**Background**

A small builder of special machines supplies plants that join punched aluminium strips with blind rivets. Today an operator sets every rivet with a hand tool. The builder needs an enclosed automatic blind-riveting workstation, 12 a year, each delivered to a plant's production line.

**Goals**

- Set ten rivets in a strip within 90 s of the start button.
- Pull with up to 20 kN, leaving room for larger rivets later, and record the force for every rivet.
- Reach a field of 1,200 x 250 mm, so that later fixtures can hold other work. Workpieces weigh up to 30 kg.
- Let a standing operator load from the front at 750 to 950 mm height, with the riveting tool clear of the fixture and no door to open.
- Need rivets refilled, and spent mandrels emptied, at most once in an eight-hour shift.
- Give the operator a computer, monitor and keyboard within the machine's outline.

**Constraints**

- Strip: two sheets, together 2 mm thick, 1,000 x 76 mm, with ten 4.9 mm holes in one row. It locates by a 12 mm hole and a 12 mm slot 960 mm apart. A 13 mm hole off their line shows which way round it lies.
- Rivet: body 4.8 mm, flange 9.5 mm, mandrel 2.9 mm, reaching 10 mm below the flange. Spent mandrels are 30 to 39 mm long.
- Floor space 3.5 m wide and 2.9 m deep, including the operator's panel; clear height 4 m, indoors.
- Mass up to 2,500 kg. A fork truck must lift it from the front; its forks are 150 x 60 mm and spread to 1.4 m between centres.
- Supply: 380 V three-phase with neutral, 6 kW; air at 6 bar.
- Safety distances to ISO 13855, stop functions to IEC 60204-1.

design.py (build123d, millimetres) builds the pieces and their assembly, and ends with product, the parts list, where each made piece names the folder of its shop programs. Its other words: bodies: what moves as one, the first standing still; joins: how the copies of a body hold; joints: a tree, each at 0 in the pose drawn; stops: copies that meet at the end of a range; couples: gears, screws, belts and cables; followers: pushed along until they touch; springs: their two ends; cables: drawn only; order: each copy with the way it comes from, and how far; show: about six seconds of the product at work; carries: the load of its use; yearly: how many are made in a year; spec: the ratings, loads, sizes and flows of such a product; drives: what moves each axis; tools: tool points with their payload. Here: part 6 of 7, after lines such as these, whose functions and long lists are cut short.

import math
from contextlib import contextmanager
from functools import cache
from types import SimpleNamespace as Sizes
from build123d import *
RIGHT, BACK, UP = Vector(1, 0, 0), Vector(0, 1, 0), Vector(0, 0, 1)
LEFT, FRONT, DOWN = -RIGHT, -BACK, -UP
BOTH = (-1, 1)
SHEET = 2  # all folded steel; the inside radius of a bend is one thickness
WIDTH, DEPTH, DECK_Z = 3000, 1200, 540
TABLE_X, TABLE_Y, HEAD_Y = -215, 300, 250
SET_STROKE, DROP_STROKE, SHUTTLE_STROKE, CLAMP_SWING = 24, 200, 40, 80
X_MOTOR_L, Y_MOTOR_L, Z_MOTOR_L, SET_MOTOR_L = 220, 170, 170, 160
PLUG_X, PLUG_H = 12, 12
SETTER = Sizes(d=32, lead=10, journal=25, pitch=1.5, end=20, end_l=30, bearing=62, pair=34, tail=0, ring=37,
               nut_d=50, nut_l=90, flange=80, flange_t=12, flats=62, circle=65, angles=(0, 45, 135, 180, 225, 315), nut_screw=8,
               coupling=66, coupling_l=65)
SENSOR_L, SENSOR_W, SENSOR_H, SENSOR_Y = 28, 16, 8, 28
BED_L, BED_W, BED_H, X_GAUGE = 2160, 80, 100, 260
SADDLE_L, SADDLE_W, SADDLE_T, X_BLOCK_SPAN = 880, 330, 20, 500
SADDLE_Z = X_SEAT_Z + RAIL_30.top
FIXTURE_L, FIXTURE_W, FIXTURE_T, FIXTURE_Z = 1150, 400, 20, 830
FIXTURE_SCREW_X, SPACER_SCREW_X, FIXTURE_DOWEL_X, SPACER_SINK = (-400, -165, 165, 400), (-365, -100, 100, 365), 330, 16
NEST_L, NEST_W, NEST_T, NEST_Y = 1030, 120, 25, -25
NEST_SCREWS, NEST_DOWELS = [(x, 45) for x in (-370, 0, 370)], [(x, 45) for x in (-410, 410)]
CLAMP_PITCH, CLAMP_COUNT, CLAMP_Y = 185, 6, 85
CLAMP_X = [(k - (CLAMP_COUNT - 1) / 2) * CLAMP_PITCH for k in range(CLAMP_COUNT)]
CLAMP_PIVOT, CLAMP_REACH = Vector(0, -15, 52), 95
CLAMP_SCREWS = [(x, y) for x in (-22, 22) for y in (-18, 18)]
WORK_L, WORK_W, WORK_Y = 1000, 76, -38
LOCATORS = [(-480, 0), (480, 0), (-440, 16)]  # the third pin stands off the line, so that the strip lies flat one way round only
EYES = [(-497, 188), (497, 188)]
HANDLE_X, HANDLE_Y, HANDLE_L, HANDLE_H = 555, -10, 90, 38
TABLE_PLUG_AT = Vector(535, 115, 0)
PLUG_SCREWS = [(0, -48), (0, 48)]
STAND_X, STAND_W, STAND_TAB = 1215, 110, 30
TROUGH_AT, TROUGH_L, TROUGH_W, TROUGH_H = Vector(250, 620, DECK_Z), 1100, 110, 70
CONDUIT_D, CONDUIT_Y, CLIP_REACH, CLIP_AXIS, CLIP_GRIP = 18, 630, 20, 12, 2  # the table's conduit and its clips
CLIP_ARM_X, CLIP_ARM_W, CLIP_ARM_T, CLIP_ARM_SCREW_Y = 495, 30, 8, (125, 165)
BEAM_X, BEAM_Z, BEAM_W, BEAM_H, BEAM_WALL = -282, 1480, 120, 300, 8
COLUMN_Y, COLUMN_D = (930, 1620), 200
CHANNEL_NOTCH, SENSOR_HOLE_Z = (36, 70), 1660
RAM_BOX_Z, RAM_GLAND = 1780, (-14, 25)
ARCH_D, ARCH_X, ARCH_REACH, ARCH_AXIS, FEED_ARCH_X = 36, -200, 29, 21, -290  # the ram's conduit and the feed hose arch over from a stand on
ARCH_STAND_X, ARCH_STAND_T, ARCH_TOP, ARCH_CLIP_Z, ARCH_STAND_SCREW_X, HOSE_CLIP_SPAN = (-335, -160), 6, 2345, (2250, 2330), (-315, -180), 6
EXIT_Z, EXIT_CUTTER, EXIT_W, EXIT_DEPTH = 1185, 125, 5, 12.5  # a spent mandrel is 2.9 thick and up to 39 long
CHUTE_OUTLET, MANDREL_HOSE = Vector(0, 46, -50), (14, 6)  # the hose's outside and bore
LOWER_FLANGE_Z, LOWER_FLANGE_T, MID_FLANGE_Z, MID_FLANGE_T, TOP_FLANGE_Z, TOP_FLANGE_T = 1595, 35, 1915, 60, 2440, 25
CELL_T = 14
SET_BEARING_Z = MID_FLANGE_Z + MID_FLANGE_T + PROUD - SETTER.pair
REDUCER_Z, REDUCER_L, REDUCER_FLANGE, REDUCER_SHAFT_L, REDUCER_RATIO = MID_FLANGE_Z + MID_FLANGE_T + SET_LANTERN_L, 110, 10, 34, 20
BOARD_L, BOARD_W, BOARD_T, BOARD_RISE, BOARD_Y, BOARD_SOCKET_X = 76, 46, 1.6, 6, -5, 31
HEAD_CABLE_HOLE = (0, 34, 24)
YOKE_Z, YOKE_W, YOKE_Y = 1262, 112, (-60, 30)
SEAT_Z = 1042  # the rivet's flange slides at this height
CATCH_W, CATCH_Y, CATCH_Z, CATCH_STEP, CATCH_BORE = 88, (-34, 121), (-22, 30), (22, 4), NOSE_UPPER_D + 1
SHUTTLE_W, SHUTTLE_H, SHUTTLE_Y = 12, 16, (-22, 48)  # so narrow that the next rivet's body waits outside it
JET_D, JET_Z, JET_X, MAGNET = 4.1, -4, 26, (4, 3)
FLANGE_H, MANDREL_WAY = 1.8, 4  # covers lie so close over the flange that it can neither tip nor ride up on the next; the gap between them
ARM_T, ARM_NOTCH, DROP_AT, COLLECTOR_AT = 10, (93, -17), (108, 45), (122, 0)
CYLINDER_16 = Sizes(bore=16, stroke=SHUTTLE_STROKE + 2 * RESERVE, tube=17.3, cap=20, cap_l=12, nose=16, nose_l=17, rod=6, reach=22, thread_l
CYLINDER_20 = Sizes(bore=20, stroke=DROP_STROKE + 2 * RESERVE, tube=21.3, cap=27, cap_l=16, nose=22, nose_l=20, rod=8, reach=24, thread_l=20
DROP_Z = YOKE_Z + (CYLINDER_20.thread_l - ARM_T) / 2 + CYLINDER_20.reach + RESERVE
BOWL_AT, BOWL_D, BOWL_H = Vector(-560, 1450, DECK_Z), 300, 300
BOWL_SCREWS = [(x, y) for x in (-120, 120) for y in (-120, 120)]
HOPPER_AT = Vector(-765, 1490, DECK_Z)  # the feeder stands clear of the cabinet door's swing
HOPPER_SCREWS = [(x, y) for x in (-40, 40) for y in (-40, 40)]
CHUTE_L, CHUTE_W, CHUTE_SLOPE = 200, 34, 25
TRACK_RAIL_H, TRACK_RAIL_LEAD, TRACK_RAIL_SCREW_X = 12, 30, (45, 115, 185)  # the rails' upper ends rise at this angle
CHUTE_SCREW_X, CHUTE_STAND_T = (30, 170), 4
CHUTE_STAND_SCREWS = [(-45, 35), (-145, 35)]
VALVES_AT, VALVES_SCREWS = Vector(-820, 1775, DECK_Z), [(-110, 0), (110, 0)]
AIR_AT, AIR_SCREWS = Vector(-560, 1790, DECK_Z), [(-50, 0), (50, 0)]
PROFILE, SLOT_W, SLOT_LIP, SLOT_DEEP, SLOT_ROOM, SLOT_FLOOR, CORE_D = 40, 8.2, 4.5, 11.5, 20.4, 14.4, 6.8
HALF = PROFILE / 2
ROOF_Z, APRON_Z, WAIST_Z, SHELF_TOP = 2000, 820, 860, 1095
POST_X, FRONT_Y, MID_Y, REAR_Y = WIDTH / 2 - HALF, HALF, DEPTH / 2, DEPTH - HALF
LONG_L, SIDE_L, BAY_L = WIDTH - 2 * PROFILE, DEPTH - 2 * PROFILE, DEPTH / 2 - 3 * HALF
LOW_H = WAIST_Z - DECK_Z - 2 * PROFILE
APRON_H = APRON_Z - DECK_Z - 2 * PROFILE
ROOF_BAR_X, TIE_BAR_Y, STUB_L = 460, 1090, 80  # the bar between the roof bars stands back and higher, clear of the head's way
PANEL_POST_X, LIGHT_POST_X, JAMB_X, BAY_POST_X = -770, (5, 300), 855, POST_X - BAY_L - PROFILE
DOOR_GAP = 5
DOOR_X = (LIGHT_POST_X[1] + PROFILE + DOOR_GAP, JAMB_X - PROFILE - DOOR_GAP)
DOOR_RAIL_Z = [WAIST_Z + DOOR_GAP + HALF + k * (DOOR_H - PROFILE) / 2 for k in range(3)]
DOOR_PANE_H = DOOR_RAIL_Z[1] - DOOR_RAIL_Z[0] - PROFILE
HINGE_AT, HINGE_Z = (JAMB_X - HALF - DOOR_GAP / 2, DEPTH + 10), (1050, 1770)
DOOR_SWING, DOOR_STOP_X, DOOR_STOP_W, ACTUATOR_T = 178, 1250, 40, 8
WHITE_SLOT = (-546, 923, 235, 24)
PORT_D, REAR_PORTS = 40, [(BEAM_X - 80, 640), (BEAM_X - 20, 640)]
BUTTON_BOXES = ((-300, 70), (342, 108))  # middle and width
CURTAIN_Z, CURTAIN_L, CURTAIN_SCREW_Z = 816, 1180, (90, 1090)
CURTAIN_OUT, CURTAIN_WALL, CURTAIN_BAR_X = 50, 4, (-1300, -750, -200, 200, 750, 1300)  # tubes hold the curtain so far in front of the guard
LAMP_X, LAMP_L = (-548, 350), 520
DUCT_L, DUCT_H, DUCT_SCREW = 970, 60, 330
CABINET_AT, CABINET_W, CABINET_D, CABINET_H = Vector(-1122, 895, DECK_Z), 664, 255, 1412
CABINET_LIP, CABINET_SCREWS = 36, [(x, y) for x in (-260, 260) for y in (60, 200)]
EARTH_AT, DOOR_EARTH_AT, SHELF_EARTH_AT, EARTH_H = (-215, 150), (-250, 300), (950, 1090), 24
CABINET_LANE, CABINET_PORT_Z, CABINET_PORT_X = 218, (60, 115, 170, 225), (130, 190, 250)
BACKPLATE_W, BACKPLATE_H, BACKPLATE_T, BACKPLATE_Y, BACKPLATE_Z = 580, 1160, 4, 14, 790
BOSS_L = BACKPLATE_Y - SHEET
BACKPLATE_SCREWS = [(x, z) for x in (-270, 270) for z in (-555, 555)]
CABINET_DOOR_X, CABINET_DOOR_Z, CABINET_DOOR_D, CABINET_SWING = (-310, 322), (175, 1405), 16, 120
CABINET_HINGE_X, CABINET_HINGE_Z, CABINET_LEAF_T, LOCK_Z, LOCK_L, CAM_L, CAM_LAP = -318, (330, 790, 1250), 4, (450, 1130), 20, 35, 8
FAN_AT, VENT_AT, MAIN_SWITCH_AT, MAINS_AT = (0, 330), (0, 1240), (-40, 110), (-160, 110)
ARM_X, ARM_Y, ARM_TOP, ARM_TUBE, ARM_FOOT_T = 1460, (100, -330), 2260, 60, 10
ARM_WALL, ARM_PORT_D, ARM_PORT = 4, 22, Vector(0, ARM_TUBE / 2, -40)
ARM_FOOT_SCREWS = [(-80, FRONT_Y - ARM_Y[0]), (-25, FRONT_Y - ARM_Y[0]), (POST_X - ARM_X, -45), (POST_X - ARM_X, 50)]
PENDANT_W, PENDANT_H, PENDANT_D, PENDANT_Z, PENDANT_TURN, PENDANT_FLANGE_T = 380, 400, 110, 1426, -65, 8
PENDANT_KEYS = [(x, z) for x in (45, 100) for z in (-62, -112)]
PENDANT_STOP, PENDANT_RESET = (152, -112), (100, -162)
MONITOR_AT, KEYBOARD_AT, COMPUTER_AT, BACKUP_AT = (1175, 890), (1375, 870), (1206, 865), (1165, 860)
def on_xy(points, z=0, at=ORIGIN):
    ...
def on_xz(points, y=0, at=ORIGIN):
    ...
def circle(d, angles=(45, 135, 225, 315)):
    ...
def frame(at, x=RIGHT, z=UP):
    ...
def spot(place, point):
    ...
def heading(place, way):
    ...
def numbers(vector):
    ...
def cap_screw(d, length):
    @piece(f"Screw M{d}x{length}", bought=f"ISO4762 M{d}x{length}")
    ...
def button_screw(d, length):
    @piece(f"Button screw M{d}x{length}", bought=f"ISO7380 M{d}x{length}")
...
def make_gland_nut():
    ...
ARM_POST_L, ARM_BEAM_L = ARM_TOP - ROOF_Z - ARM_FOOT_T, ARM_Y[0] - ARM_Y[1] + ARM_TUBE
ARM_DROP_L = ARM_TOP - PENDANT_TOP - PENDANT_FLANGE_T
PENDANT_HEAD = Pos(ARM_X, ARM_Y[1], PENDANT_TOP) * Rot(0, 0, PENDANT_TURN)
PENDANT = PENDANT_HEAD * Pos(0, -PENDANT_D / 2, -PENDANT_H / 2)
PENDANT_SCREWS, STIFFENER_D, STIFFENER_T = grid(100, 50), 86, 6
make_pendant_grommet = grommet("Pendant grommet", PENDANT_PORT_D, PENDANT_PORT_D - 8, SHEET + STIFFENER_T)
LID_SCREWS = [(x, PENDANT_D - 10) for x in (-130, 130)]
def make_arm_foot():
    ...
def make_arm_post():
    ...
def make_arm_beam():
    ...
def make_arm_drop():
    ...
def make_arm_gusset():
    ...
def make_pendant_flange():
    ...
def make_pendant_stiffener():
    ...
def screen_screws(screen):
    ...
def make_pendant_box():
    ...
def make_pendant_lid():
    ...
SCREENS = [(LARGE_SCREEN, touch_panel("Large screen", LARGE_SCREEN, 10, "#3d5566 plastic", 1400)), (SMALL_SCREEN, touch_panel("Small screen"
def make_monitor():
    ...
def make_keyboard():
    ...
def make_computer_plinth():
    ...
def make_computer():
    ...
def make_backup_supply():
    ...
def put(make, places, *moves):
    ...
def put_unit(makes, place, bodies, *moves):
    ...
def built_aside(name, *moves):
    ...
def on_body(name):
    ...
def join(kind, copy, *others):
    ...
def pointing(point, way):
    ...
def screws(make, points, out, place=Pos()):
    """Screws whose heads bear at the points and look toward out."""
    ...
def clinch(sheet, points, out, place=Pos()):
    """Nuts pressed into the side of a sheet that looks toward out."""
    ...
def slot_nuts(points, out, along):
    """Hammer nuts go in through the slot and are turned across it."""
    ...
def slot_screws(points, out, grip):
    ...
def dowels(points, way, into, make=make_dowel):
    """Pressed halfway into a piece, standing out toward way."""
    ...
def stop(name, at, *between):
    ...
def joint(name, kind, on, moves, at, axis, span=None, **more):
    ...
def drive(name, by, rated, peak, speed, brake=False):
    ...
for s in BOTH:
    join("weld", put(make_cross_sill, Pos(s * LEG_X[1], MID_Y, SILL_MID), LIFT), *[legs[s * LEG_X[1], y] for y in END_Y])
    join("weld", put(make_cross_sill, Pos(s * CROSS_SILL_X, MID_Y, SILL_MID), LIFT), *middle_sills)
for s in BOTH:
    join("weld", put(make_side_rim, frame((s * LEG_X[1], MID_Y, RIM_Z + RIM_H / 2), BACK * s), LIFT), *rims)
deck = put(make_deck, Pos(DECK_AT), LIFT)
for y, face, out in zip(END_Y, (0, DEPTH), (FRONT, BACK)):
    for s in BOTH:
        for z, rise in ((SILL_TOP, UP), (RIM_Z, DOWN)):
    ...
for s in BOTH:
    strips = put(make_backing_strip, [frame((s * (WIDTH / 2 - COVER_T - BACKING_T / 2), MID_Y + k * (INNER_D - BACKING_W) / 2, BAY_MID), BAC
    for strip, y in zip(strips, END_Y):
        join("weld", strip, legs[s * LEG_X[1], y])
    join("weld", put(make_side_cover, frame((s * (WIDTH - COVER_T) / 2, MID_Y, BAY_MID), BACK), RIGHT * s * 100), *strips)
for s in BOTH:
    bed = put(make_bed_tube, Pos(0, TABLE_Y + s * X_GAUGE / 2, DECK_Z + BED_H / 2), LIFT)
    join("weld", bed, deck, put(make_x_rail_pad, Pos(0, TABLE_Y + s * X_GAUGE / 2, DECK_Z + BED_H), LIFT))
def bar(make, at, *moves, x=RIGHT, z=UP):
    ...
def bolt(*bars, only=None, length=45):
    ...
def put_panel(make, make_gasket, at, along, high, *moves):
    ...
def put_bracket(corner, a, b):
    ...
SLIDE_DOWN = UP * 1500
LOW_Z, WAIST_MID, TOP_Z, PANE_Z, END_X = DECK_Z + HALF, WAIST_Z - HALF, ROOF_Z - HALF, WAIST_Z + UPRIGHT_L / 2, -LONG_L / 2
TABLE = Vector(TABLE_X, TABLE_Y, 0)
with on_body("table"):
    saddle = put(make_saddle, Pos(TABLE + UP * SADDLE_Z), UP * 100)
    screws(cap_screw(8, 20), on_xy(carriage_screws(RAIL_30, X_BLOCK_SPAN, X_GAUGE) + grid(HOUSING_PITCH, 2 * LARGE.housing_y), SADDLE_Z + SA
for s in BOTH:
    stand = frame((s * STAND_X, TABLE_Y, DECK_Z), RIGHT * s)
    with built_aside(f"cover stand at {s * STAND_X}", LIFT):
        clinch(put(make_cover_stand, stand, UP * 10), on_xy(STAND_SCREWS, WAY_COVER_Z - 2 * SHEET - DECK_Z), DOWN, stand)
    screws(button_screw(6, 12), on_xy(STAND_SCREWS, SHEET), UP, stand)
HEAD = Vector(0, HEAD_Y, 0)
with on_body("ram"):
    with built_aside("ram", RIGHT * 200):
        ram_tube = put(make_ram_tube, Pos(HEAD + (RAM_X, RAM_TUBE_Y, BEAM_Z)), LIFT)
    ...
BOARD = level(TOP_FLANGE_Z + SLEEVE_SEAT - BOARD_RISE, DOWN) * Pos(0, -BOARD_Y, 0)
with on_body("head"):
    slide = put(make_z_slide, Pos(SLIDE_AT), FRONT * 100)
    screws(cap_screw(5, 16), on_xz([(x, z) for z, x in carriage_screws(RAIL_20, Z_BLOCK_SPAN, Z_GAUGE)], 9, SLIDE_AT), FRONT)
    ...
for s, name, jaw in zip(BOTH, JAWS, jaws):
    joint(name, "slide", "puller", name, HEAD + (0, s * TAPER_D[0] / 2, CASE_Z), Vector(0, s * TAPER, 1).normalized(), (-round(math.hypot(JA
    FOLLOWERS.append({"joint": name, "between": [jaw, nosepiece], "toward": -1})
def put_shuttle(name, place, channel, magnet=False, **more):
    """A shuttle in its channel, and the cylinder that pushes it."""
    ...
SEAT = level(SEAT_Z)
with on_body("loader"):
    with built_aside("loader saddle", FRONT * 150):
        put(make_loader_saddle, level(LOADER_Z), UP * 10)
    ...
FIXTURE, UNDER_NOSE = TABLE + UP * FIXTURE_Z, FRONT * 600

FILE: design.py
with on_body("table"):
    dowels(on_xy(FIXTURE_DOWELS, SADDLE_Z + SADDLE_T, TABLE), UP, saddle)
    spacers = [put(make_table_spacer, Pos(TABLE + (0, s * X_GAUGE / 2, SADDLE_Z + SADDLE_T)), UP * 45, UNDER_NOSE) for s in reversed(BOTH)]
    screws(cap_screw(10, 90), on_xy(SPACER_SCREWS, -FIXTURE_T - SPACER_SINK, FIXTURE), UP)
    dowels(on_xy(FIXTURE_DOWELS, -FIXTURE_T, FIXTURE), UP, spacers[0])
    with built_aside("fixture", UP * 17, UNDER_NOSE):
        fixture_plate = put(make_fixture_plate, Pos(FIXTURE), UP * 10)
        put(make_eye_bolt, [Pos(p) for p in on_xy(EYES, 0, FIXTURE)], UP * 30)
        for s in BOTH:
            at = FIXTURE + (s * HANDLE_X, HANDLE_Y, 0)
            put(make_handle, Pos(at), UP * 30)
            screws(cap_screw(5, 30), on_xy(HANDLE_SCREWS, -FIXTURE_T, at), DOWN)
        put(make_conduit_arm, Pos(FIXTURE + DOWN * FIXTURE_T), DOWN * 30)
        screws(button_screw(6, 20), on_xy(CLIP_ARM_SCREWS, -FIXTURE_T - CLIP_ARM_T, FIXTURE), DOWN)
        TABLE_CLIP = on_xy([CLIP_SPOT], -FIXTURE_T - CLIP_ARM_T, FIXTURE)[0]
        put(make_conduit_clip, frame(TABLE_CLIP, LEFT, DOWN), DOWN * 30)
        screws(button_screw(6, 10), [TABLE_CLIP + DOWN * CLIP_GRIP], DOWN)
        dowels(on_xy(NEST_DOWELS, 0, FIXTURE + BACK * NEST_Y), UP, fixture_plate)
        nest = put(make_nest, Pos(FIXTURE + BACK * NEST_Y), UP * 50)
        screws(cap_screw(8, 30), on_xy(NEST_SCREWS, NEST_T - 9, FIXTURE + BACK * NEST_Y), UP)
        join("press", nest, *put(make_locating_pin, [Pos(p) for p in on_xy(LOCATORS, NEST_T, FIXTURE + BACK * WORK_Y)], UP * 40))
        join("rests", put(make_workpiece, Pos(FIXTURE + (0, WORK_Y, NEST_T)), UP * 30), nest)
        for k, x in enumerate(CLAMP_X, 1):
            at = FIXTURE + (x, CLAMP_Y, 0)
            clamp = put_unit((make_clamp_body, make_clamp_arm), Pos(at), ("table", f"clamp {k}"), UP * 80)
            screws(cap_screw(6, 20), on_xy(CLAMP_SCREWS, 6, at), UP)
            joint(f"clamp {k}", "hinge", "table", f"clamp {k}", at + CLAMP_PIVOT, LEFT, (0, CLAMP_SWING))
            drive(f"clamp {k}", clamp, 8, 10, 180)
        put_unit((make_table_socket, make_table_plug), Pos(FIXTURE + TABLE_PLUG_AT), ("table", "table"), UP * 80)
        screws(cap_screw(6, 20), on_xy(PLUG_SCREWS, 6, FIXTURE + TABLE_PLUG_AT), UP)
    for s in BOTH:
        put(cap_screw(10, 30), [Pos(p) for p in on_xy(FIXTURE_SCREWS, -10.5, FIXTURE) if (p.Y - TABLE_Y) * s > 0], UP * 150, BACK * s * 100)

# ---------------------------------------------------------------- The guard's rear wall slides in under the beam
rear_posts = [bar(make_rear_left_post, (-POST_X, REAR_Y, DECK_Z), UP * 100)]
bolt(bar(make_long_bottom_rail, (END_X, REAR_Y, LOW_Z), RIGHT * WIDTH), length=40)
panel_post = bar(make_panel_post, (PANEL_POST_X, REAR_Y, DECK_Z + PROFILE), UP * 100)
rear_panel = put_panel(make_rear_panel, make_rear_gasket, REAR_PANEL_AT, RIGHT, LOW_H, UP * 30, RIGHT * WIDTH)
join("snap", rear_panel, *put(make_port_grommet, [pointing(p, BACK) for p in on_xz(REAR_PORTS, REAR_Y + SHEET / 2)], BACK * 30))
with built_aside("rear wall", UP * 30, RIGHT * WIDTH):
    rear_waist = bar(make_rear_waist_rail, (REAR_WAIST_X, REAR_Y, WAIST_MID), UP * 10)
    light_posts = [bar(make_light_upright, (x, REAR_Y, WAIST_Z), UP * 100, x=way) for x, way in zip(LIGHT_POST_X, (RIGHT, LEFT))]
    bar(make_upright, (JAMB_X, REAR_Y, WAIST_Z), UP * 100)
    bay_rear_post = bar(make_shelf_upright, (BAY_POST_X, REAR_Y, WAIST_Z), UP * 100)
    bolt(rear_waist)
    for k, z in enumerate(DOOR_RAIL_Z):
        if k:
            put(make_light_pane, Pos(sum(LIGHT_POST_X) / 2, REAR_Y, z - HALF - DOOR_PANE_H / 2), SLIDE_DOWN)
        bar(make_light_rail, (LIGHT_POST_X[0] + HALF, REAR_Y, z), SLIDE_DOWN)
    bolt(*light_posts)
bolt(panel_post)
rear_posts.append(bar(make_rear_right_post, (POST_X, REAR_Y, DECK_Z), RIGHT * 100))
bolt(*rear_posts, only=[0])
slot_nuts(on_xz(WHITE_SCREWS, WHITE_AT.Y), FRONT, UP)
white_panel = put(make_white_panel, Pos(WHITE_AT), LEFT * 400, UP * 1300)
slot_screws(on_xz(WHITE_SCREWS, WHITE_AT.Y), FRONT, SHEET)
join("snap", white_panel, put(make_edge_trim, Pos(WHITE_SLOT[0], WHITE_AT.Y, WHITE_SLOT[1]), BACK * 30))

# ---------------------------------------------------------------- Cabinet
SIDE_PORTS = [CABINET_AT + (CABINET_W / 2, CABINET_LANE, z) for z in CABINET_PORT_Z]
ROOF_PORTS = [CABINET_AT + (x, CABINET_LANE, CABINET_H) for x in CABINET_PORT_X]
CABINET, GLAND_PLATE = Pos(CABINET_AT), CABINET_AT + BACK * CABINET_D
MAINS, MAIN_SWITCH_FACE = on_xz([MAINS_AT, MAIN_SWITCH_AT], 0, GLAND_PLATE)
with built_aside("cabinet", FRONT * 20, UP * 1500):
    shell = put(make_cabinet_shell, CABINET, UP * 10)
    clinch(shell, hinge_screws(FOOT_SCREWS, CABINET_D - SHEET), FRONT, CABINET)
    join("weld", shell, *put(make_backplate_boss, [pointing(p, BACK) for p in on_xz(BACKPLATE_SCREWS, SHEET, CABINET_AT + UP * BACKPLATE_Z)], BACK * 300))
    with built_aside("gland plate", BACK * 20):
        gland_plate = put(make_gland_plate, CABINET, UP * 10)
        clinch(gland_plate, SWITCH_NUTS, FRONT, CABINET)
    roof = put(make_cabinet_roof, Pos(CABINET_AT + UP * (CABINET_H - SHEET)), UP * 20)
    join("weld", shell, gland_plate, put(make_cabinet_header, CABINET, BACK * 20), put(make_cabinet_floor, CABINET, DOWN * 20), roof)
    join("snap", shell, *put(make_port_grommet, [pointing(p, RIGHT) for p in SIDE_PORTS], RIGHT * 30))
    join("snap", roof, *put(make_port_grommet, [Pos(p) for p in ROOF_PORTS], UP * 30))
put(button_screw(8, 16), [Pos(p) for p in on_xy(CABINET_SCREWS, SHEET, CABINET_AT)], UP * 250, BACK * 400)
EARTH_STUD = on_xy([EARTH_AT], SHEET, CABINET_AT)[0]
put(make_earth_stud, Pos(EARTH_STUD), UP * 250, BACK * 400)
put(make_main_switch, Pos(MAIN_SWITCH_FACE), BACK * 70)
screws(button_screw(4, 10), on_xz(SWITCH_SCREWS, 6, MAIN_SWITCH_FACE), BACK)
put(make_mains_gland, pointing(MAINS, BACK), BACK * 30)
put(make_gland_nut, pointing(MAINS + FRONT * SHEET, FRONT), FRONT * 30, UP * 150, BACK * 200)
BACKPLATE, CABINET_BACK = CABINET_AT + (0, BACKPLATE_Y, BACKPLATE_Z), CABINET_AT + BACK * CABINET_DOOR_Y
with built_aside("backplate", BACK * 245, UP * 1300):
    put(make_backplate, Pos(BACKPLATE), UP * 10)
    for make, (x, z) in DEVICES:
        put(make, Pos(BACKPLATE + (x, BACKPLATE_T, z)), BACK * 200)
        screws(button_screw(4, 8), on_xz(make.screws, BACKPLATE_T + 3, BACKPLATE + (x, 0, z)), BACK)
screws(button_screw(6, 12), on_xz(BACKPLATE_SCREWS, BACKPLATE_T, BACKPLATE), BACK)
UNLOCKED = {f"lock {k + 1}": 90 for k in range(len(LOCKS))}
with on_body("cabinet door"), built_aside("cabinet door", LEFT * (CAM_LAP + 2), BACK * 100):
    cabinet_door = put(make_cabinet_door, CABINET, UP * 10)
    clinch(cabinet_door, DOOR_NUTS, FRONT, CABINET)
    DOOR_BOSS = on_xz([DOOR_EARTH_AT], -SHEET, CABINET_BACK)[0]
    join("weld", cabinet_door, put(make_backplate_boss, pointing(DOOR_BOSS, FRONT), FRONT * 30))
    put(make_earth_stud, pointing(DOOR_BOSS + FRONT * BOSS_L, FRONT), FRONT * 30)
    join("glue", cabinet_door, put(make_door_seal, CABINET, FRONT * 60))
    for make, (x, z) in ((make_filter_fan, FAN_AT), (make_outlet_filter, VENT_AT)):
        put(make, Pos(CABINET_BACK + (x, 0, z)), BACK * 70)
        screws(button_screw(4, 10), on_xz(FAN_SCREWS, 6, CABINET_BACK + (x, 0, z)), BACK)
    for name, at in zip(UNLOCKED, LOCKS):
        lock = CABINET * frame(at, RIGHT, BACK)
        barrel_and_plug = put_unit((make_lock_barrel, make_lock_plug), lock, ("cabinet door", name), BACK * 40)
        put(make_lock_ring, lock * pointing(DOWN * SHEET, DOWN), FRONT * 40)
        with on_body(name):
            put(make_lock_cam, lock, FRONT * 20)
            screws(cap_screw(4, 6), [UP * CAM_Z], DOWN, lock)
        joint(name, "hinge", "cabinet door", name, lock.position, BACK, (0, UNLOCKED[name]), holds_by=barrel_and_plug)
for at in CABINET_HINGES:
    hinge = put_unit((make_hinge_foot, make_hinge_wing), CABINET * Pos(at), ("frame", "cabinet door"), BACK * 50)
screws(button_screw(4, 10), hinge_screws(FOOT_SCREWS, CABINET_D + LUG_T), BACK, CABINET)
with on_body("cabinet door"):
    screws(button_screw(4, 8), hinge_screws(WING_SCREWS, CABINET_DOOR_Y + CABINET_LEAF_T), BACK, CABINET)
joint("cabinet door", "hinge", "frame", "cabinet door", CABINET_AT + CABINET_HINGES[1], UP, (0, CABINET_SWING), after=UNLOCKED)
stop("cabinet door", CABINET_SWING, *hinge)

# ---------------------------------------------------------------- Feeder and air
for make, at, points in ((make_bowl_feeder, BOWL_AT, BOWL_SCREWS), (make_hopper, HOPPER_AT, HOPPER_SCREWS), (make_valve_island, VALVES_AT, VALVES_SCREWS), (make_air_unit, AIR_AT, AIR_SCREWS)):
    put(make, Pos(at), UP * 700)
    screws(cap_screw(8, 25), on_xy(points, 12, at), UP)
put(make_track_stand, CHUTE_STAND, UP * 700)
screws(cap_screw(8, 20), on_xy(CHUTE_STAND_SCREWS, CHUTE_STAND_T), UP, CHUTE_STAND)
with built_aside("escapement", LEFT * 15, UP * 150, LEFT * 700):
    put(make_sloping_track, CHUTE, UP * 10)
    put(make_track_rail, [CHUTE * Pos(0, s * TRACK_RAIL_Y, FLANGE_H) for s in BOTH], heading(CHUTE, UP) * 30)
    screws(cap_screw(4, 20), on_xy(TRACK_RAIL_SCREWS, FLANGE_H + TRACK_RAIL_H), UP, CHUTE)
    escapement = put(make_escapement, ESCAPEMENT, heading(CHUTE, RIGHT) * 60)
    screws(cap_screw(4, 16), on_xy(TONGUE_SCREWS, -CHUTE_H, RIGHT * CHUTE_L), DOWN, CHUTE)
    put_shuttle("escapement", ESCAPEMENT, escapement)
    put(make_escapement_hood, ESCAPEMENT, heading(CHUTE, UP) * 60)
    screws(cap_screw(4, 12), on_xy(LID_SPOTS, FLANGE_H + LID_T), UP, ESCAPEMENT)
    put(make_air_fitting, ESCAPEMENT * pointing((JET_X, 0, JET_Z), RIGHT), heading(CHUTE, RIGHT) * 20)
screws(cap_screw(5, 20), on_xz(CHUTE_SCREWS, -CHUTE_W / 2 - CHUTE_STAND_T), FRONT, CHUTE)

# ---------------------------------------------------------------- Guard: apron and sides
front_posts = [bar(make, (s * POST_X, FRONT_Y, DECK_Z), UP * 100) for make, s in ((make_front_left_post, -1), (make_front_right_post, 1))]
front_low = bar(make_long_bottom_rail, (END_X, FRONT_Y, LOW_Z), FRONT * 100)
bolt(front_low, length=40)
mullion = bar(make_mullion, (0, FRONT_Y, DECK_Z + PROFILE), FRONT * 100)
for s, make in zip(BOTH, (make_left_apron_panel, make_right_apron_panel)):
    at = Vector(s * APRON_X, FRONT_Y, APRON_MID_Z)
    apron = put_panel(make, make_apron_gasket, at, RIGHT, APRON_H, SLIDE_DOWN)
    join("snap", apron, *put(make_grommet, [pointing(p, FRONT) for p in on_xz(apron_leads(s), -SHEET / 2, at)], FRONT * 30))
apron_rail = bar(make_apron_rail, (END_X, FRONT_Y, APRON_Z - HALF), SLIDE_DOWN)
bolt(apron_rail)
bolt(*front_posts, only=[0, 1])
for s, side in zip(BOTH, ("left", "right")):
    bolt(bar(make_side_bottom_rail, (s * POST_X, PROFILE, LOW_Z), RIGHT * s * 100), length=40)
    put_panel(make_side_panel, make_side_gasket, Vector(s * POST_X, MID_Y, LOW_MID_Z), BACK, LOW_H, SLIDE_DOWN)
    with built_aside(f"{side} wall", SLIDE_DOWN):
        waist = bar(make_side_rail, (s * POST_X, PROFILE, WAIST_MID), UP * 10, x=LEFT, z=DOWN)
        bar(make_upright, (s * POST_X, MID_Y, WAIST_Z), UP * 100)
        bolt(waist)
bolt(*front_posts, only=[3])
bolt(*rear_posts, only=[2])

# ---------------------------------------------------------------- Computer bay
join("rests", put(make_backup_supply, Pos(*BACKUP_AT, DECK_Z), SLIDE_DOWN), deck)
bay_post = bar(make_bay_post, (BAY_POST_X, MID_Y, WAIST_Z - PROFILE), UP * 100)
for k, top in enumerate((WAIST_Z, SHELF_TOP)):
    z, at = top - HALF, Vector(*SHELF_AT, top)
    for x in (BAY_POST_X, POST_X)[:k + 1]:
        bar(make_shelf_bar, (x, MID_Y + HALF, z), SLIDE_DOWN)
    bar(make_shelf_bar, (BAY_POST_X + HALF, MID_Y, z), SLIDE_DOWN, x=FRONT)
    bolt(bay_post, only=[k])
    for x, way in ((BAY_POST_X + HALF, RIGHT), (POST_X - HALF, LEFT)):
        put_bracket((x, MID_Y + HALF, z), way, BACK)
    if k:
        put_bracket((POST_X, MID_Y + HALF, z - HALF), BACK, DOWN)
    else:
        put_bracket((BAY_POST_X + HALF, REAR_Y - HALF, z), RIGHT, FRONT)
    slot_nuts(on_xy(SHELF_SIDE_SCREWS, 0, at), UP, BACK)
    slot_nuts(on_xy(SHELF_FRONT_SCREWS, 0, at), UP, RIGHT)
    with built_aside(("lower shelf", "upper shelf")[k], SLIDE_DOWN):
        shelf = put(make_shelf, Pos(at), UP * 10)
        join("weld", shelf, put(make_backplate_boss, pointing((*SHELF_EARTH_AT, top), DOWN), DOWN * 30))
        put(make_earth_stud, pointing((*SHELF_EARTH_AT, top - BOSS_L), DOWN), DOWN * 30)
    slot_screws(on_xy(SHELF_SIDE_SCREWS + SHELF_FRONT_SCREWS, 0, at), UP, SHEET)
    if not k:
        join("rests", put_unit((make_computer_plinth, make_computer), Pos(*COMPUTER_AT, top + SHEET), ("frame", "frame"), SLIDE_DOWN)[0], shelf)
for make, at in ((make_monitor, MONITOR_AT), (make_keyboard, KEYBOARD_AT)):
    join("rests", put(make, Pos(*at, SHELF_TOP + SHEET), SLIDE_DOWN), shelf)
bolt(bay_rear_post)
bolt(rear_posts[1], only=[3])

# ---------------------------------------------------------------- Glazing and roof
put(make_large_pane, [frame((s * POST_X, MID_Y + k * (BAY_L + PROFILE) / 2, PANE_Z), BACK) for s, k in ((-1, -1), (-1, 1), (1, -1))] + [Pos(SHELF_AT[0], REAR_Y, PANE_Z)], SLIDE_DOWN)
front_top = bar(make_front_top_rail, (END_X, FRONT_Y, TOP_Z), UP * 100)
rear_top = bar(make_rear_top_rail, (END_X, REAR_Y, TOP_Z), UP * 100)
bolt(*front_posts, only=[2])
bolt(*rear_posts, only=[1])
roof_bars = []
for s, make in zip(BOTH, (make_left_roof_bar, make_right_roof_bar)):
    bolt(bar(make_side_rail, (s * POST_X, PROFILE, TOP_Z), UP * 100))
    roof_bars.append(bar(make, (s * ROOF_BAR_X, PROFILE, TOP_Z), UP * 100))
    middle = bar(make_middle_roof_bar, (s * (ROOF_BAR_X + HALF), MID_Y, TOP_Z), UP * 100, x=RIGHT * s)
    bar(make_stub, (s * ROOF_BAR_X, TIE_BAR_Y, ROOF_Z), UP * 100)
    for y, way in ((PROFILE, BACK), (MID_Y - HALF, FRONT), (DEPTH - PROFILE, FRONT)):
        put_bracket((s * LONG_L / 2, y, TOP_Z), LEFT * s, way)
bolt(front_top, rear_top, middle, *roof_bars, bar(make_tie_bar, (-ROOF_BAR_X - HALF, TIE_BAR_Y, TIE_BAR_Z), UP * 100))
ARCH_Y = TIE_BAR_Y + HALF + ARCH_STAND_T
slot_nuts(on_xz(ARCH_STAND_SCREWS, TIE_BAR_Y + HALF), BACK, RIGHT)
put(make_arch_stand, Pos(0, TIE_BAR_Y + HALF, 0), BACK * 50)
slot_screws(on_xz(ARCH_STAND_SCREWS, TIE_BAR_Y + HALF), BACK, ARCH_STAND_T)
put(make_arch_clip, [frame(p, UP, BACK) for p in on_xz(ARCH_CLIP_SCREWS, ARCH_Y)], BACK * 50)
put(make_hose_clip, [Pos(FEED_ARCH_X, ARCH_Y, z) for z in ARCH_CLIP_Z], BACK * 50)
screws(button_screw(6, 8), on_xz(ARCH_CLIP_SCREWS + HOSE_CLIP_SCREWS, ARCH_Y + CLIP_GRIP), BACK)
slot_nuts(on_xz(SCREEN_POST_SCREWS, MID_Y - HALF), FRONT, UP)
slot_nuts(on_xz(SCREEN_BAR_SCREWS, MID_Y - HALF), FRONT, RIGHT)
put(make_bay_screen, Pos(0, MID_Y - HALF, 0), FRONT * 40, UP * 1300)
slot_screws(on_xz(SCREEN_POST_SCREWS + SCREEN_BAR_SCREWS, MID_Y - HALF), FRONT, SCREEN_T)

# ---------------------------------------------------------------- Rear door
SWITCH_SPOT = Vector(LIGHT_POST_X[1], DEPTH - PROFILE, DOOR_RAIL_Z[1])
slot_nuts(on_xz(SWITCH_LUGS, 0, SWITCH_SPOT), FRONT, UP)
door_switch = put(make_door_switch, Pos(SWITCH_SPOT), FRONT * 100)
slot_screws(on_xz(SWITCH_LUGS, 0, SWITCH_SPOT), FRONT, LUG_T)
with on_body("door"), built_aside("door", BACK * 100):
    stiles, door_rails = [bar(make_door_stile, (DOOR_X[0], REAR_Y, WAIST_Z + DOOR_GAP), UP * 100)], []
    for k, z in enumerate(DOOR_RAIL_Z):
        if k:
            put(make_door_pane, Pos(sum(DOOR_X) / 2, REAR_Y, z - HALF - DOOR_PANE_H / 2), SLIDE_DOWN)
        door_rails.append(bar(make_door_rail, (DOOR_X[0] + HALF, REAR_Y, z), SLIDE_DOWN))
    stiles.append(bar(make_door_stile, (DOOR_X[1], REAR_Y, WAIST_Z + DOOR_GAP), RIGHT * 100, x=LEFT))
    bolt(*stiles)
    grips = on_xz([(DOOR_X[0], DOOR_RAIL_Z[1] + s * 63) for s in BOTH], DEPTH)
    slot_nuts(grips, BACK, UP)
    put(make_door_handle, Pos(DOOR_X[0], DEPTH, DOOR_RAIL_Z[1]), BACK * 50)
    slot_screws(grips, BACK, LUG_T)
    ACTUATOR_SPOT = Vector(DOOR_X[0], SWITCH_SPOT.Y, SWITCH_SPOT.Z)
    slot_nuts(on_xz(SWITCH_LUGS, 0, ACTUATOR_SPOT), FRONT, UP)
    actuator = put(make_door_actuator, Pos(ACTUATOR_SPOT), FRONT * 50)
    slot_screws(on_xz(SWITCH_LUGS, 0, ACTUATOR_SPOT), FRONT, LUG_T)
for z in HINGE_Z:
    for body, x in (("frame", JAMB_X), ("door", DOOR_X[1])):
        with on_body(body):
            slot_nuts([(x, DEPTH, z)], BACK, UP)
    put_unit((make_post_leaf, make_door_leaf), Pos(*HINGE_AT, z), ("frame", "door"), BACK * 50)
    for body, x in (("frame", JAMB_X), ("door", DOOR_X[1])):
        with on_body(body):
            slot_screws([(x, DEPTH, z)], BACK, LUG_T)
STOP_SPOT = Vector(DOOR_STOP_X, DEPTH, WAIST_MID)
slot_nuts([STOP_SPOT], BACK, RIGHT)
door_stop = put(make_door_stop, Pos(STOP_SPOT), BACK * 60)
slot_screws([STOP_SPOT], BACK, LUG_T)
joint("door", "hinge", "frame", "door", (*HINGE_AT, DOOR_RAIL_Z[1]), DOWN, (0, DOOR_SWING))
stop("door", 0, actuator, door_switch)
stop("door", DOOR_SWING, door_rails[0].name, door_stop)

# ---------------------------------------------------------------- Strips, lamps, curtain, ducts and buttons
for make, one, at, along in [(make_long_strip, front_low, (END_X, 0, LOW_Z), RIGHT),
                             (make_mullion_strip, mullion, (0, 0, DECK_Z + PROFILE), UP),
                             *[(make_post_strip, post, (s * POST_X, 0, DECK_Z), UP) for s, post in zip(BOTH, front_posts)]]:
    join("snap", put(make, frame(at, along, FRONT), FRONT * 30), one.name)


def put_on_slot(make, place, points, out, along, grip):
    spots = [spot(place, p) for p in points]
    slot_nuts(spots, out, along)
    name = put(make, place, out * 80)
    slot_screws(spots, out, grip)
    return name


for x in LAMP_X:
    put_on_slot(make_lamp, Pos(x, FRONT_Y, ROOF_Z - PROFILE), on_xy(LAMP_SCREWS), DOWN, RIGHT, SHEET)
for (x, _), station in zip(BUTTON_BOXES, BUTTON_STATIONS):  # the boxes' nuts go in before the sill covers the slot
    slot_nuts(on_xz(station.screws, 0, Vector(x, 0, APRON_Z - HALF)), FRONT, RIGHT)
for make, z in ((make_curtain_sill, APRON_Z - HALF), (make_curtain_lintel, TOP_Z)):
    slot_nuts(on_xz([(x, z) for x in CURTAIN_BAR_X]), FRONT, RIGHT)
    put(make, Pos(0, -CURTAIN_OUT / 2, z), FRONT * 80)
    screws(button_screw(6, 60), on_xz([(x, z) for x in CURTAIN_BAR_X], -CURTAIN_OUT), FRONT)
for s in BOTH:
    curtain_spots = [(s * POST_X, CURTAIN_Z + z) for z in CURTAIN_SCREW_Z]
    slot_nuts(on_xz(curtain_spots), FRONT, UP)
    put(make_curtain_spacer, Pos(s * POST_X, -CURTAIN_OUT / 2, CURTAIN_MID_Z), FRONT * 80)
    put(make_light_curtain, Pos(s * POST_X, -CURTAIN_OUT, CURTAIN_Z), FRONT * 80)
    screws(cap_screw(6, 65), on_xz(curtain_spots, -CURTAIN_OUT - LUG_T), FRONT)
for at, along in [*[((k * DUCT_L, REAR_Y, ROOF_Z), RIGHT) for k in (-1, 0, 1)], ((POST_X, DEPTH - PROFILE - DUCT_L / 2, ROOF_Z), BACK)]:
    put_on_slot(make_duct, frame(at, along), on_xy(DUCT_SCREWS), UP, along, SHEET)
for (x, _), station in zip(BUTTON_BOXES, BUTTON_STATIONS):
    at = Vector(x, -CURTAIN_OUT, APRON_Z - HALF)
    put_unit((station.base, station.lid), Pos(at), ("frame", "frame"), FRONT * 80)
    screws(button_screw(6, 60), on_xz(station.screws, -SHEET, at), FRONT)
    for make, key in zip((make_start_button, make_stop_button), station.keys):
        put(make, Pos(at + key), UP * 40)

# ---------------------------------------------------------------- Pendant
ARM_FOOT = Vector(ARM_X, ARM_Y[0], ROOF_Z)
ARM_POST_AT = ARM_FOOT + UP * (ARM_FOOT_T + ARM_POST_L / 2)
slot_nuts(on_xy(ARM_FOOT_SCREWS[:2], 0, ARM_FOOT), UP, RIGHT)
slot_nuts(on_xy(ARM_FOOT_SCREWS[2:], 0, ARM_FOOT), UP, BACK)
with built_aside("arm", UP * 30, FRONT * 400):
    arm_post = put(make_arm_post, Pos(ARM_POST_AT), UP * 10)
    arm_beam = put(make_arm_beam, Pos(ARM_X, sum(ARM_Y) / 2, ARM_TOP - ARM_TUBE / 2), UP * 100)
    arm_drop = put(make_arm_drop, Pos(ARM_X, ARM_Y[1], ARM_TOP - ARM_DROP_L / 2), FRONT * 100)
    arm_gusset = put(make_arm_gusset, Pos(ARM_X, ARM_Y[0] - ARM_TUBE / 2, ARM_TOP - ARM_TUBE), LEFT * 100)
    join("weld", arm_post, arm_beam, arm_gusset, put(make_arm_foot, Pos(ARM_FOOT), DOWN * 30))
    join("weld", arm_beam, arm_drop, arm_gusset)
    join("weld", arm_drop, put(make_pendant_flange, PENDANT_HEAD, DOWN * 30))
slot_screws(on_xy(ARM_FOOT_SCREWS, 0, ARM_FOOT), UP, ARM_FOOT_T)
join("snap", arm_post, put(make_arm_grommet, pointing(ARM_POST_AT + ARM_PORT, BACK), BACK * 30))
PENDANT_FRONT = heading(PENDANT, FRONT)
with built_aside("pendant box", DOWN * 50):
    pendant_box = put(make_pendant_box, PENDANT, UP * 10)
    join("weld", pendant_box, put(make_pendant_stiffener, PENDANT_HEAD * Pos(0, 0, -SHEET), PENDANT_FRONT * -130))
    join("snap", pendant_box, put(make_pendant_grommet, PENDANT_HEAD * pointing(DOWN * (SHEET + STIFFENER_T), DOWN), DOWN * 30))
screws(button_screw(6, 16), on_xy(PENDANT_SCREWS, -SHEET - STIFFENER_T), DOWN, PENDANT_HEAD)
for screen, makes in SCREENS:
    join("glue", *put_unit(makes, PENDANT * Pos(screen[0], 0, screen[1]), ("frame", "frame"), PENDANT_FRONT * 80))
    screws(button_screw(4, 8), on_xz(screen_screws(screen), SHEET), BACK, PENDANT)
for make, keys in ((make_selector, PENDANT_KEYS), (make_stop_button, [PENDANT_STOP]), (make_reset_button, [PENDANT_RESET])):
    put(make, [PENDANT * frame(p, RIGHT, FRONT) for p in on_xz(keys)], PENDANT_FRONT * 40)
    put(make_button_nut, [PENDANT * frame(p, RIGHT, BACK) for p in on_xz(keys, SHEET)], PENDANT_FRONT * -130)
with built_aside("pendant lid", PENDANT_FRONT * -50):
    pendant_lid = put(make_pendant_lid, PENDANT * Pos(0, PENDANT_D, 0), UP * 10)
    for s in BOTH:
        clinch(pendant_lid, on_xy(LID_SCREWS, s * (PENDANT_H / 2 - 2 * SHEET)), DOWN * s, PENDANT)
for s in BOTH:
    screws(button_screw(4, 8), on_xy(LID_SCREWS, s * PENDANT_H / 2), UP * s, PENDANT)


# ================================================================ Cables and hoses
CABLES = []
POWER, FEEDBACK, CONTROL, EARTH, CONDUIT = "#e2661c rubber", "#2f8a4c rubber", "#70767c rubber", "#b5c42a rubber", "black rubber"
AIR, ORANGE_AIR, RED_AIR, FEED_HOSE = "#1f6fe0 plastic", "#f4441c plastic", "#a8232c plastic", "#e4e9ee plastic"
BEND = 4  # the radius of a laid bend, in diameters


def cable(d, finish, *legs, bend=BEND):
    """A leg is a body and its corners, which are rounded; a leg with a single corner is followed by its heading."""
    through = []
    for body, corners, *way in legs:
        if way:
            through.append([body, numbers(corners), numbers(Vector(way[0]).normalized())])
            continue
        corners = [Vector(p) for p in corners]
        ways = [(b - a).normalized() for a, b in zip(corners, corners[1:])]
        points = [(corners[0], ways[0])]
        for corner, before, after in zip(corners[1:], ways, ways[1:]):
            lead = bend * d * math.tan(math.radians(before.get_angle(after)) / 2)
            points += [(corner - before * lead, before), (corner + after * lead, after)] if lead > 0.01 else []
        points.append((corners[-1], ways[-1]))
        through += [[body, numbers(p), numbers(w)] for k, (p, w) in enumerate(points) if not k or (p - points[k - 1][0]).length > 0.5]
    CABLES.append({"d": d, "finish": finish, "through": through})


def laid(start, *moves):
    """Corners from a start; each move gives the coordinates that change."""
    corners = [Vector(start)]
    for move in moves:
        corners.append(Vector(*[move.get(axis, now) for axis, now in zip("xyz", corners[-1])]) if isinstance(move, dict) else Vector(move))
    return corners


def to(**coordinates):
    return coordinates


def on_head(*points):
    return [HEAD + p for p in points]


# ---------------------------------------------------------------- In the cabinet
SET_AMP, Z_AMP, Y_AMP, X_AMP, RESISTOR, FILTER, PLC, SAFETY, SUPPLY, CURTAIN_RELAY, BREAKERS, CONTACTOR_1, CONTACTOR_2, TERMINALS = DEVICES
AMPS = (SET_AMP, Z_AMP, Y_AMP, X_AMP)
LANE = CABINET_AT.Y + CABINET_LANE
TOP, FOOT = 1, -1


def terminal(device, end, along=0):
    make, (x, z) = device
    return BACKPLATE + (x + along, BACKPLATE_T + make.deep - 14, z + end * 0.39 * make.high)


def jumper(d, finish, start, end):
    cable(d, finish, ("frame", laid(start, to(y=LANE - 18), to(x=end.X, z=end.Z), end)))


def to_side_port(start, port, up=0, back=0):
    """From a terminal out through the cabinet's right wall."""
    at = SIDE_PORTS[port] + (0, back, up)
    return laid(start, to(y=at.Y), to(x=at.X - 100, z=max(start.Z - 120, at.Z + 100)), to(z=at.Z), at)


def to_roof_port(start, port, aside=0, back=0):
    at = ROOF_PORTS[port] + (aside, back, 0)
    return laid(start, to(y=at.Y), to(x=at.X, z=at.Z - 80), at)


MAIN_SWITCH = MAIN_SWITCH_FACE + FRONT * 50
cable(14, CONDUIT, ("frame", laid((MAINS.X, DEPTH + 600, 7), to(y=DEPTH + 110), to(z=MAINS.Z), to(y=1030), to(x=MAIN_SWITCH.X), MAIN_SWITCH)))
cable(8, CONDUIT, ("frame", laid(MAIN_SWITCH + (0, 10, 23), to(z=760), to(x=terminal(BREAKERS, TOP).X, y=1045, z=terminal(BREAKERS, TOP).Z), terminal(BREAKERS, TOP))))
for d, finish, start, end in [(8, CONDUIT, terminal(BREAKERS, FOOT, -30), terminal(CONTACTOR_1, TOP)), (8, CONDUIT, terminal(CONTACTOR_1, FOOT), terminal(CONTACTOR_2, TOP)),
                              (8, CONDUIT, terminal(CONTACTOR_2, FOOT), terminal(FILTER, FOOT)),
                              *[(6, CONDUIT, terminal(FILTER, TOP), terminal(amp, TOP, 18)) for amp in AMPS],
                              (5, CONDUIT, terminal(Z_AMP, FOOT, 18), terminal(RESISTOR, FOOT)), (6, CONDUIT, terminal(BREAKERS, FOOT, 10), terminal(SUPPLY, FOOT)),
                              (6, CONDUIT, terminal(BREAKERS, FOOT, 36), terminal(TERMINALS, TOP, 200)), (6, CONTROL, terminal(SUPPLY, TOP), terminal(TERMINALS, TOP, 110)),
                              (8, CONTROL, terminal(PLC, FOOT), terminal(TERMINALS, TOP, -170)), (6, CONTROL, terminal(SAFETY, FOOT), terminal(TERMINALS, TOP, -90)),
                              (6, CONTROL, terminal(CURTAIN_RELAY, FOOT), terminal(TERMINALS, TOP, 160)),
                              *[(4, CONTROL, terminal(SAFETY, FOOT, 10), terminal(one, TOP, 12)) for one in (CONTACTOR_1, CONTACTOR_2)],
                              *[(5, FEEDBACK, terminal(PLC, TOP, 25 * k - 50), terminal(amp, FOOT, -18)) for k, amp in enumerate(AMPS)],
                              (4, CONTROL, terminal(SAFETY, TOP), terminal(CURTAIN_RELAY, TOP, -12)),
                              *[(5, CONTROL, terminal(CURTAIN_RELAY, TOP), terminal(amp, TOP, -18)) for amp in AMPS],
                              *[(4, CONTROL, terminal(SUPPLY, TOP, -20), terminal(amp, FOOT, 12)) for amp in AMPS]]:
    jumper(d, finish, start, end)


def to_door(d, finish, start, x, *corners):
    """It hangs in a loop beside the hinges, so that the door only twists it."""
    cable(d, finish, ("frame", laid(start, to(y=1000), to(x=x), to(z=1200), to(y=LANE), to(z=1150))), ("cabinet door", laid(*corners)))


FAN_PLUG = CABINET_BACK + (FAN_AT[0] - 59, -14, FAN_AT[1] + 30)
to_door(4, CONTROL, terminal(TERMINALS, FOOT, -30), DOOR_BOSS.X - 8, (DOOR_BOSS.X + 10, FAN_PLUG.Y, FAN_PLUG.Z + 50), to(z=FAN_PLUG.Z), FAN_PLUG)
to_door(5, EARTH, terminal(TERMINALS, FOOT, -212), DOOR_BOSS.X - 16, DOOR_BOSS + (0, -65, 60), to(z=DOOR_BOSS.Z), DOOR_BOSS + FRONT * (BOSS_L + EARTH_H))
# The mains cable's earth core runs on from the main switch's earth terminal, unswitched, to the earth bar
cable(5, EARTH, ("frame", laid(MAIN_SWITCH + (-12, 0, 14), to(y=1060), to(z=terminal(TERMINALS, TOP).Z), to(x=terminal(TERMINALS, TOP, -212).X, y=1000), terminal(TERMINALS, TOP, -212))))
cable(5, EARTH, ("frame", laid(terminal(TERMINALS, FOOT, -200), to(y=1000), to(x=EARTH_STUD.X, y=EARTH_STUD.Y, z=DECK_Z + 120), EARTH_STUD + UP * EARTH_H)))

# ---------------------------------------------------------------- X, Y and their limit sensors
DECK_LANE = DECK_Z + 12
for k, (d, finish) in enumerate(((9, POWER), (6, FEEDBACK))):
    s = 2 * k - 1
    x_plug, y_plug = X_SERVO.plugs[k], Y_SERVO.plugs[k] + UP * 3 * s
    cable(d, finish, ("frame", to_side_port(terminal(X_AMP, FOOT, 6 * s), 0, 0, 7 * s) + laid((-700 + 14 * k, LANE + 7 * s, SIDE_PORTS[0].Z), to(y=900, z=DECK_LANE), to(y=TROUGH_AT.Y - 32 + 14 * k),
                                                                                             to(x=STAND_X + 90 + 14 * k), to(y=x_plug.Y, z=x_plug.Z), x_plug)))
    x, z = REAR_PORTS[0][0] + 7 * s, REAR_PORTS[0][1]
    cable(d, finish, ("frame", to_side_port(terminal(Y_AMP, FOOT, 6 * s), 1, 0, 7 * s) + laid((-600, LANE + 7 * s, SIDE_PORTS[1].Z), (x, LANE + 7 * s, z), to(y=COLUMN_Y[1] + 14 * k), to(z=y_plug.Z),
                                                                                             to(y=HOOD_PORT.Y + 60), to(x=y_plug.X), y_plug)))
for k, sensor in enumerate(X_SERVO.sensors):
    start = spot(sensor, (0, SENSOR_W / 2, 0))
    cable(4, CONTROL, ("frame", to_side_port(terminal(TERMINALS, FOOT, 60 + 12 * k), 0, -9, 6 * k - 3) + laid((-745 + 6 * k, LANE + 6 * k - 3, SIDE_PORTS[0].Z - 9), to(y=950, z=start.Z), to(y=800 - 6 * k),
                                                                                                             to(x=-BED_L / 2 - 40 + 6 * k), to(y=218 + 6 * k), to(x=start.X), start)))
for k, sensor in enumerate(Y_SERVO.sensors):
    start, x = spot(sensor, (0, SENSOR_W / 2, 0)), REAR_PORTS[0][0] + 6 * k - 3
    cable(4, CONTROL, ("frame", to_side_port(terminal(TERMINALS, FOOT, 90 + 12 * k), 1, -9, 6 * k - 3) + laid((-600, LANE + 6 * k - 3, SIDE_PORTS[1].Z - 9), (x, LANE + 6 * k - 3, REAR_PORTS[0][1] - 9), to(y=COLUMN_Y[1] + 30),
                                                                                                             to(z=BEAM_Z + 2.5 - 5 * k), to(y=HOOD_PORT.Y + 40), to(x=HOOD_PORT.X - 11), to(y=HOOD_PORT.Y - 24),
                                                                                                             to(x=start.X, z=BEAM_Z - 62 - 6 * k), to(y=start.Y), start)))

# ---------------------------------------------------------------- Over the roof to the ram, and from the ram to the head
DUCT_Z = ROOF_Z + 22
RAM_PORT, HEAD_GLAND = on_xy([RAM_GLAND], 56, RAM_BOX_AT)[0], HEAD_TOP + (0, 12, 71)
ARCH, IN_ARCH = Vector(ARCH_X, ARCH_Y + ARCH_AXIS, ARCH_TOP), circle(19, range(0, 360, 60))


def over_arch(d, finish, corners, x=0, y=0):
    """Up through the stand's clips, and in a free arch down to the ram; (x, y) is its place in the conduit."""
    cable(d, finish, ("frame", corners + [ARCH + (x, y, 0)]), ("ram", RAM_PORT + (x, -y, 450), DOWN), ("ram", RAM_PORT + (x, -y, 0), DOWN))


# A stiff corrugated conduit, bore 29, carries all of them: its length takes up the ram's travel and keeps it above the rails
over_arch(ARCH_D, CONDUIT, laid((ARCH.X, ARCH.Y, ARCH_CLIP_Z[0] - 25)))
OVERHEAD = [(9, POWER, terminal(SET_AMP, TOP, -6), 0, -5, -5), (9, POWER, terminal(Z_AMP, TOP, -6), 0, 5, 5), (6, FEEDBACK, terminal(SET_AMP, TOP, 6), 1, -7, -6),
            (6, FEEDBACK, terminal(Z_AMP, TOP, 6), 1, 7, 6), (8, CONTROL, terminal(TERMINALS, TOP, 60), 1, 0, 0)]  # size, sheath, terminal, port and place in the port
for (d, finish, start, port, aside, back), (x, y) in zip(OVERHEAD, IN_ARCH):
    corners = to_roof_port(start, port, aside, back)
    over_arch(d, finish, corners + laid(corners[-1], to(z=TIE_BAR_Z - x), to(x=-ROOF_BAR_X - 100, y=ARCH.Y + y), to(x=ARCH.X + x))[1:], x, y)
for d, finish, x, y in ((9, POWER, -4, -5), (6, FEEDBACK, 5, -4), (8, CONTROL, -4, 5), (8, AIR, 5, 5)):
    cable(d, finish, ("ram", laid(RAM_BOX_AT + (-45, 26 + y, x - 10), to(x=x - 100), to(z=2300), to(x=x - 140, z=2480), to(z=2640))), ("head", HEAD_GLAND + (-x, -y, 100), DOWN), ("head", HEAD_GLAND - (x, y, 0), DOWN))
for k, (d, finish) in enumerate(((9, POWER), (6, FEEDBACK))):
    plug = Z_SERVO.plugs[k]
    cable(d, finish, ("ram", laid(RAM_BOX_AT + (29 + 10 * k, 14, 40), to(z=plug.Z + 45), to(x=plug.X, y=plug.Y), plug)))
    plug, hole = HEAD + ((2 * k - 1) * PLUG_X, 0, REDUCER_Z + REDUCER_L + SET_MOTOR_L + PLUG_H), HEAD_TOP + (9 * k - 5, HEAD_CABLE_HOLE[1] + 3, 0)
    cable(d, finish, ("head", hole, DOWN), ("head", hole + DOWN * TOP_FLANGE_T, DOWN), ("head", plug, DOWN))
for sensor, s in zip(Z_SERVO.sensors, (1, -1)):
    start = spot(sensor, (s * SENSOR_L / 2, 0, 0))
    cable(4, CONTROL, ("ram", laid(start, to(z=SENSOR_HOLE_Z + 2.5 * s), to(y=RAM_BOX_AT.Y + 26 - 4 * s), to(z=RAM_BOX_Z - 40))))

# ---------------------------------------------------------------- On the head
cable(4, CONDUIT, ("head", laid(HEAD + (0, SETTER.bearing / 2, SET_BEARING_Z - CELL_T / 2), to(y=HEAD_Y + 80), to(z=HEAD_TOP.Z + 30), to(y=HEAD_Y + 52))))
for s in BOTH:  # bridge in, supply and signal out
    hole, socket = HEAD_TOP + (3 * s, HEAD_CABLE_HOLE[1] - 7, 0), spot(BOARD, (s * BOARD_SOCKET_X, 0, BOARD_T + 7))
    cable(4, CONDUIT, ("head", laid(hole, to(z=socket.Z - 28), to(x=socket.X, y=socket.Y), socket)))
VALVE_TOP, SWITCH_TOP, BOX_Z = SHELF + VALVE_AT + UP * 40, SHELF + SWITCH_AT + UP * 22, HEAD_TOP.Z
cable(8, ORANGE_AIR, ("head", on_head((76, -25, BOX_Z), (72, -28, 1900), (80, -28, 1790), (150, -14, 1700)) + [SWITCH_TOP + (-8, 0, 12)]))
cable(6, ORANGE_AIR, ("head", on_head((88, -22, BOX_Z), (80, -16, 1940)) + [VALVE_TOP + (-8, -10, 12)]))
cable(12, AIR, ("head", on_head((76, 8, BOX_Z), (76, 8, 2100), (92, 6, 1920), (106, 0, 1780)) + [VALVE_TOP + (9, 9, 12)]))
cable(8, RED_AIR, ("head", on_head((104, 22, BOX_Z), (100, 24, 2200), (142, 24, 1980), (122, 16, 1820), (124, 12, 1730)) + [VALVE_TOP + (12, 16, 0)]))
cable(8, CONTROL, ("head", on_head((120, -8, BOX_Z), (112, -6, 2200), (130, 0, 1900), (150, 4, 1720)) + [SWITCH_TOP + (6, 12, 0)]))
cable(6, CONDUIT, ("head", on_head((136, 14, BOX_Z), (124, 14, 2200), (108, 22, 1900), (88, 12, 1760)) + [VALVE_TOP + (-8, 12, 0)]))
cable(4, CONDUIT, ("head", laid(VALVE_TOP + (12, 20, -14), to(x=DROP.X, y=DROP.Y), to(z=DROP_Z + CYLINDER_20.body))))
cable(4, CONDUIT, ("head", laid(VALVE_TOP + (18, 12, -22), to(x=140), to(y=DROP.Y), to(z=1450), to(x=162, z=1410), to(z=DROP_Z + 8), to(x=DROP.X + CYLINDER_20.cap / 2))))
cable(4, CONDUIT, ("head", laid(VALVE_TOP + (2, 20, -24), to(x=DROP.X, y=DROP.Y + 35), to(z=1510), to(y=DROP.Y + CYLINDER_20.tube / 2))))  # reed switches
cable(MANDREL_HOSE[0], CONDUIT, ("head", HEAD + UP * EXIT_Z + CHUTE_OUTLET, DOWN), ("head", HEAD + (64, 70, 1067), (1, 0.25, 0)), ("head", HEAD + (134, 73, 1128), (0.26, -0.05, 1)),
      ("head", HEAD + (174, 66, 1280), (0.5, -0.1, 1)), ("loader", HEAD + (340, 20, 1470), UP), ("loader", HEAD + (250, 4, 1556), LEFT), ("loader", COLLECTOR + UP * 170, DOWN))
LOOP_TOP, LOOP_LOW, LOOP_Y = 1470, 1380, HEAD_Y + 170


def to_loader(d, finish, start, x, *moves):
    """From a unit on the shelf, through a loop toward the rear that takes up the loader's drop."""
    cable(d, finish, ("head", laid(start, to(x=x, y=HEAD_Y + 64), to(z=LOOP_TOP), to(y=LOOP_Y))), ("loader", (x, LOOP_Y + (LOOP_TOP - LOOP_LOW) / 2, (LOOP_TOP + LOOP_LOW) / 2), DOWN),
          ("loader", laid((x, LOOP_Y, LOOP_LOW), *moves)))


to_loader(8, FEED_HOSE, SWITCH_TOP + (-10, 20, -10), 130, to(y=COLLECTOR.Y + 21))  # suction
to_loader(6, CONTROL, SWITCH_TOP + (4, 20, -10), 139, to(y=COLLECTOR.Y + 21))  # the loader's sensors
SHUTTLE_PORTS, SHUTTLE_Z = (CATCH_Y[1] + 6, CATCH_Y[1] + CYLINDER_16.body - 6), SEAT_Z - SHUTTLE_H / 2
NOTCH_Y = HEAD_Y + ARM_NOTCH[1] + 6  # they go down through the arm's notch, in front of the stop block
UNDER_Y, UNDER_Z = HEAD_Y + 60, SEAT_Z + CATCH_Z[0] - 12  # they cross under the nest here


def under_shuttle(x, y, d):
    """Below the shuttle's cylinder, with which they rise into the Z channel's notch, and up to where it is d thick."""
    return to(z=UNDER_Z), to(y=UNDER_Y + x), to(x=x), to(y=HEAD_Y + y), to(x=0, z=SHUTTLE_Z - d / 2)


for k, y in enumerate(SHUTTLE_PORTS):
    to_loader(4, FEED_HOSE, VALVE_TOP + (10 + 5 * k, 20, -30), 147 + 5 * k, to(y=HEAD_Y - 46 - 5 * k), to(z=1290 - 5 * k), to(x=65 + 5 * k), to(y=NOTCH_Y),
              *under_shuttle(5 * k - 5, y, CYLINDER_16.cap))
cable(4, CONDUIT, ("loader", laid((COLLECTOR.X - 21, NOTCH_Y, YOKE_Z + 45), to(x=75), *under_shuttle(5, sum(SHUTTLE_PORTS) / 2, CYLINDER_16.tube))))  # reed switches
POCKET_SENSOR = spot(SEAT, POCKET_SENSOR_AT + RIGHT * 10)
cable(4, CONDUIT, ("loader", laid((COLLECTOR.X - 21, NOTCH_Y, YOKE_Z + 36), to(x=80), to(z=POCKET_SENSOR.Z), to(y=POCKET_SENSOR.Y), POCKET_SENSOR)))
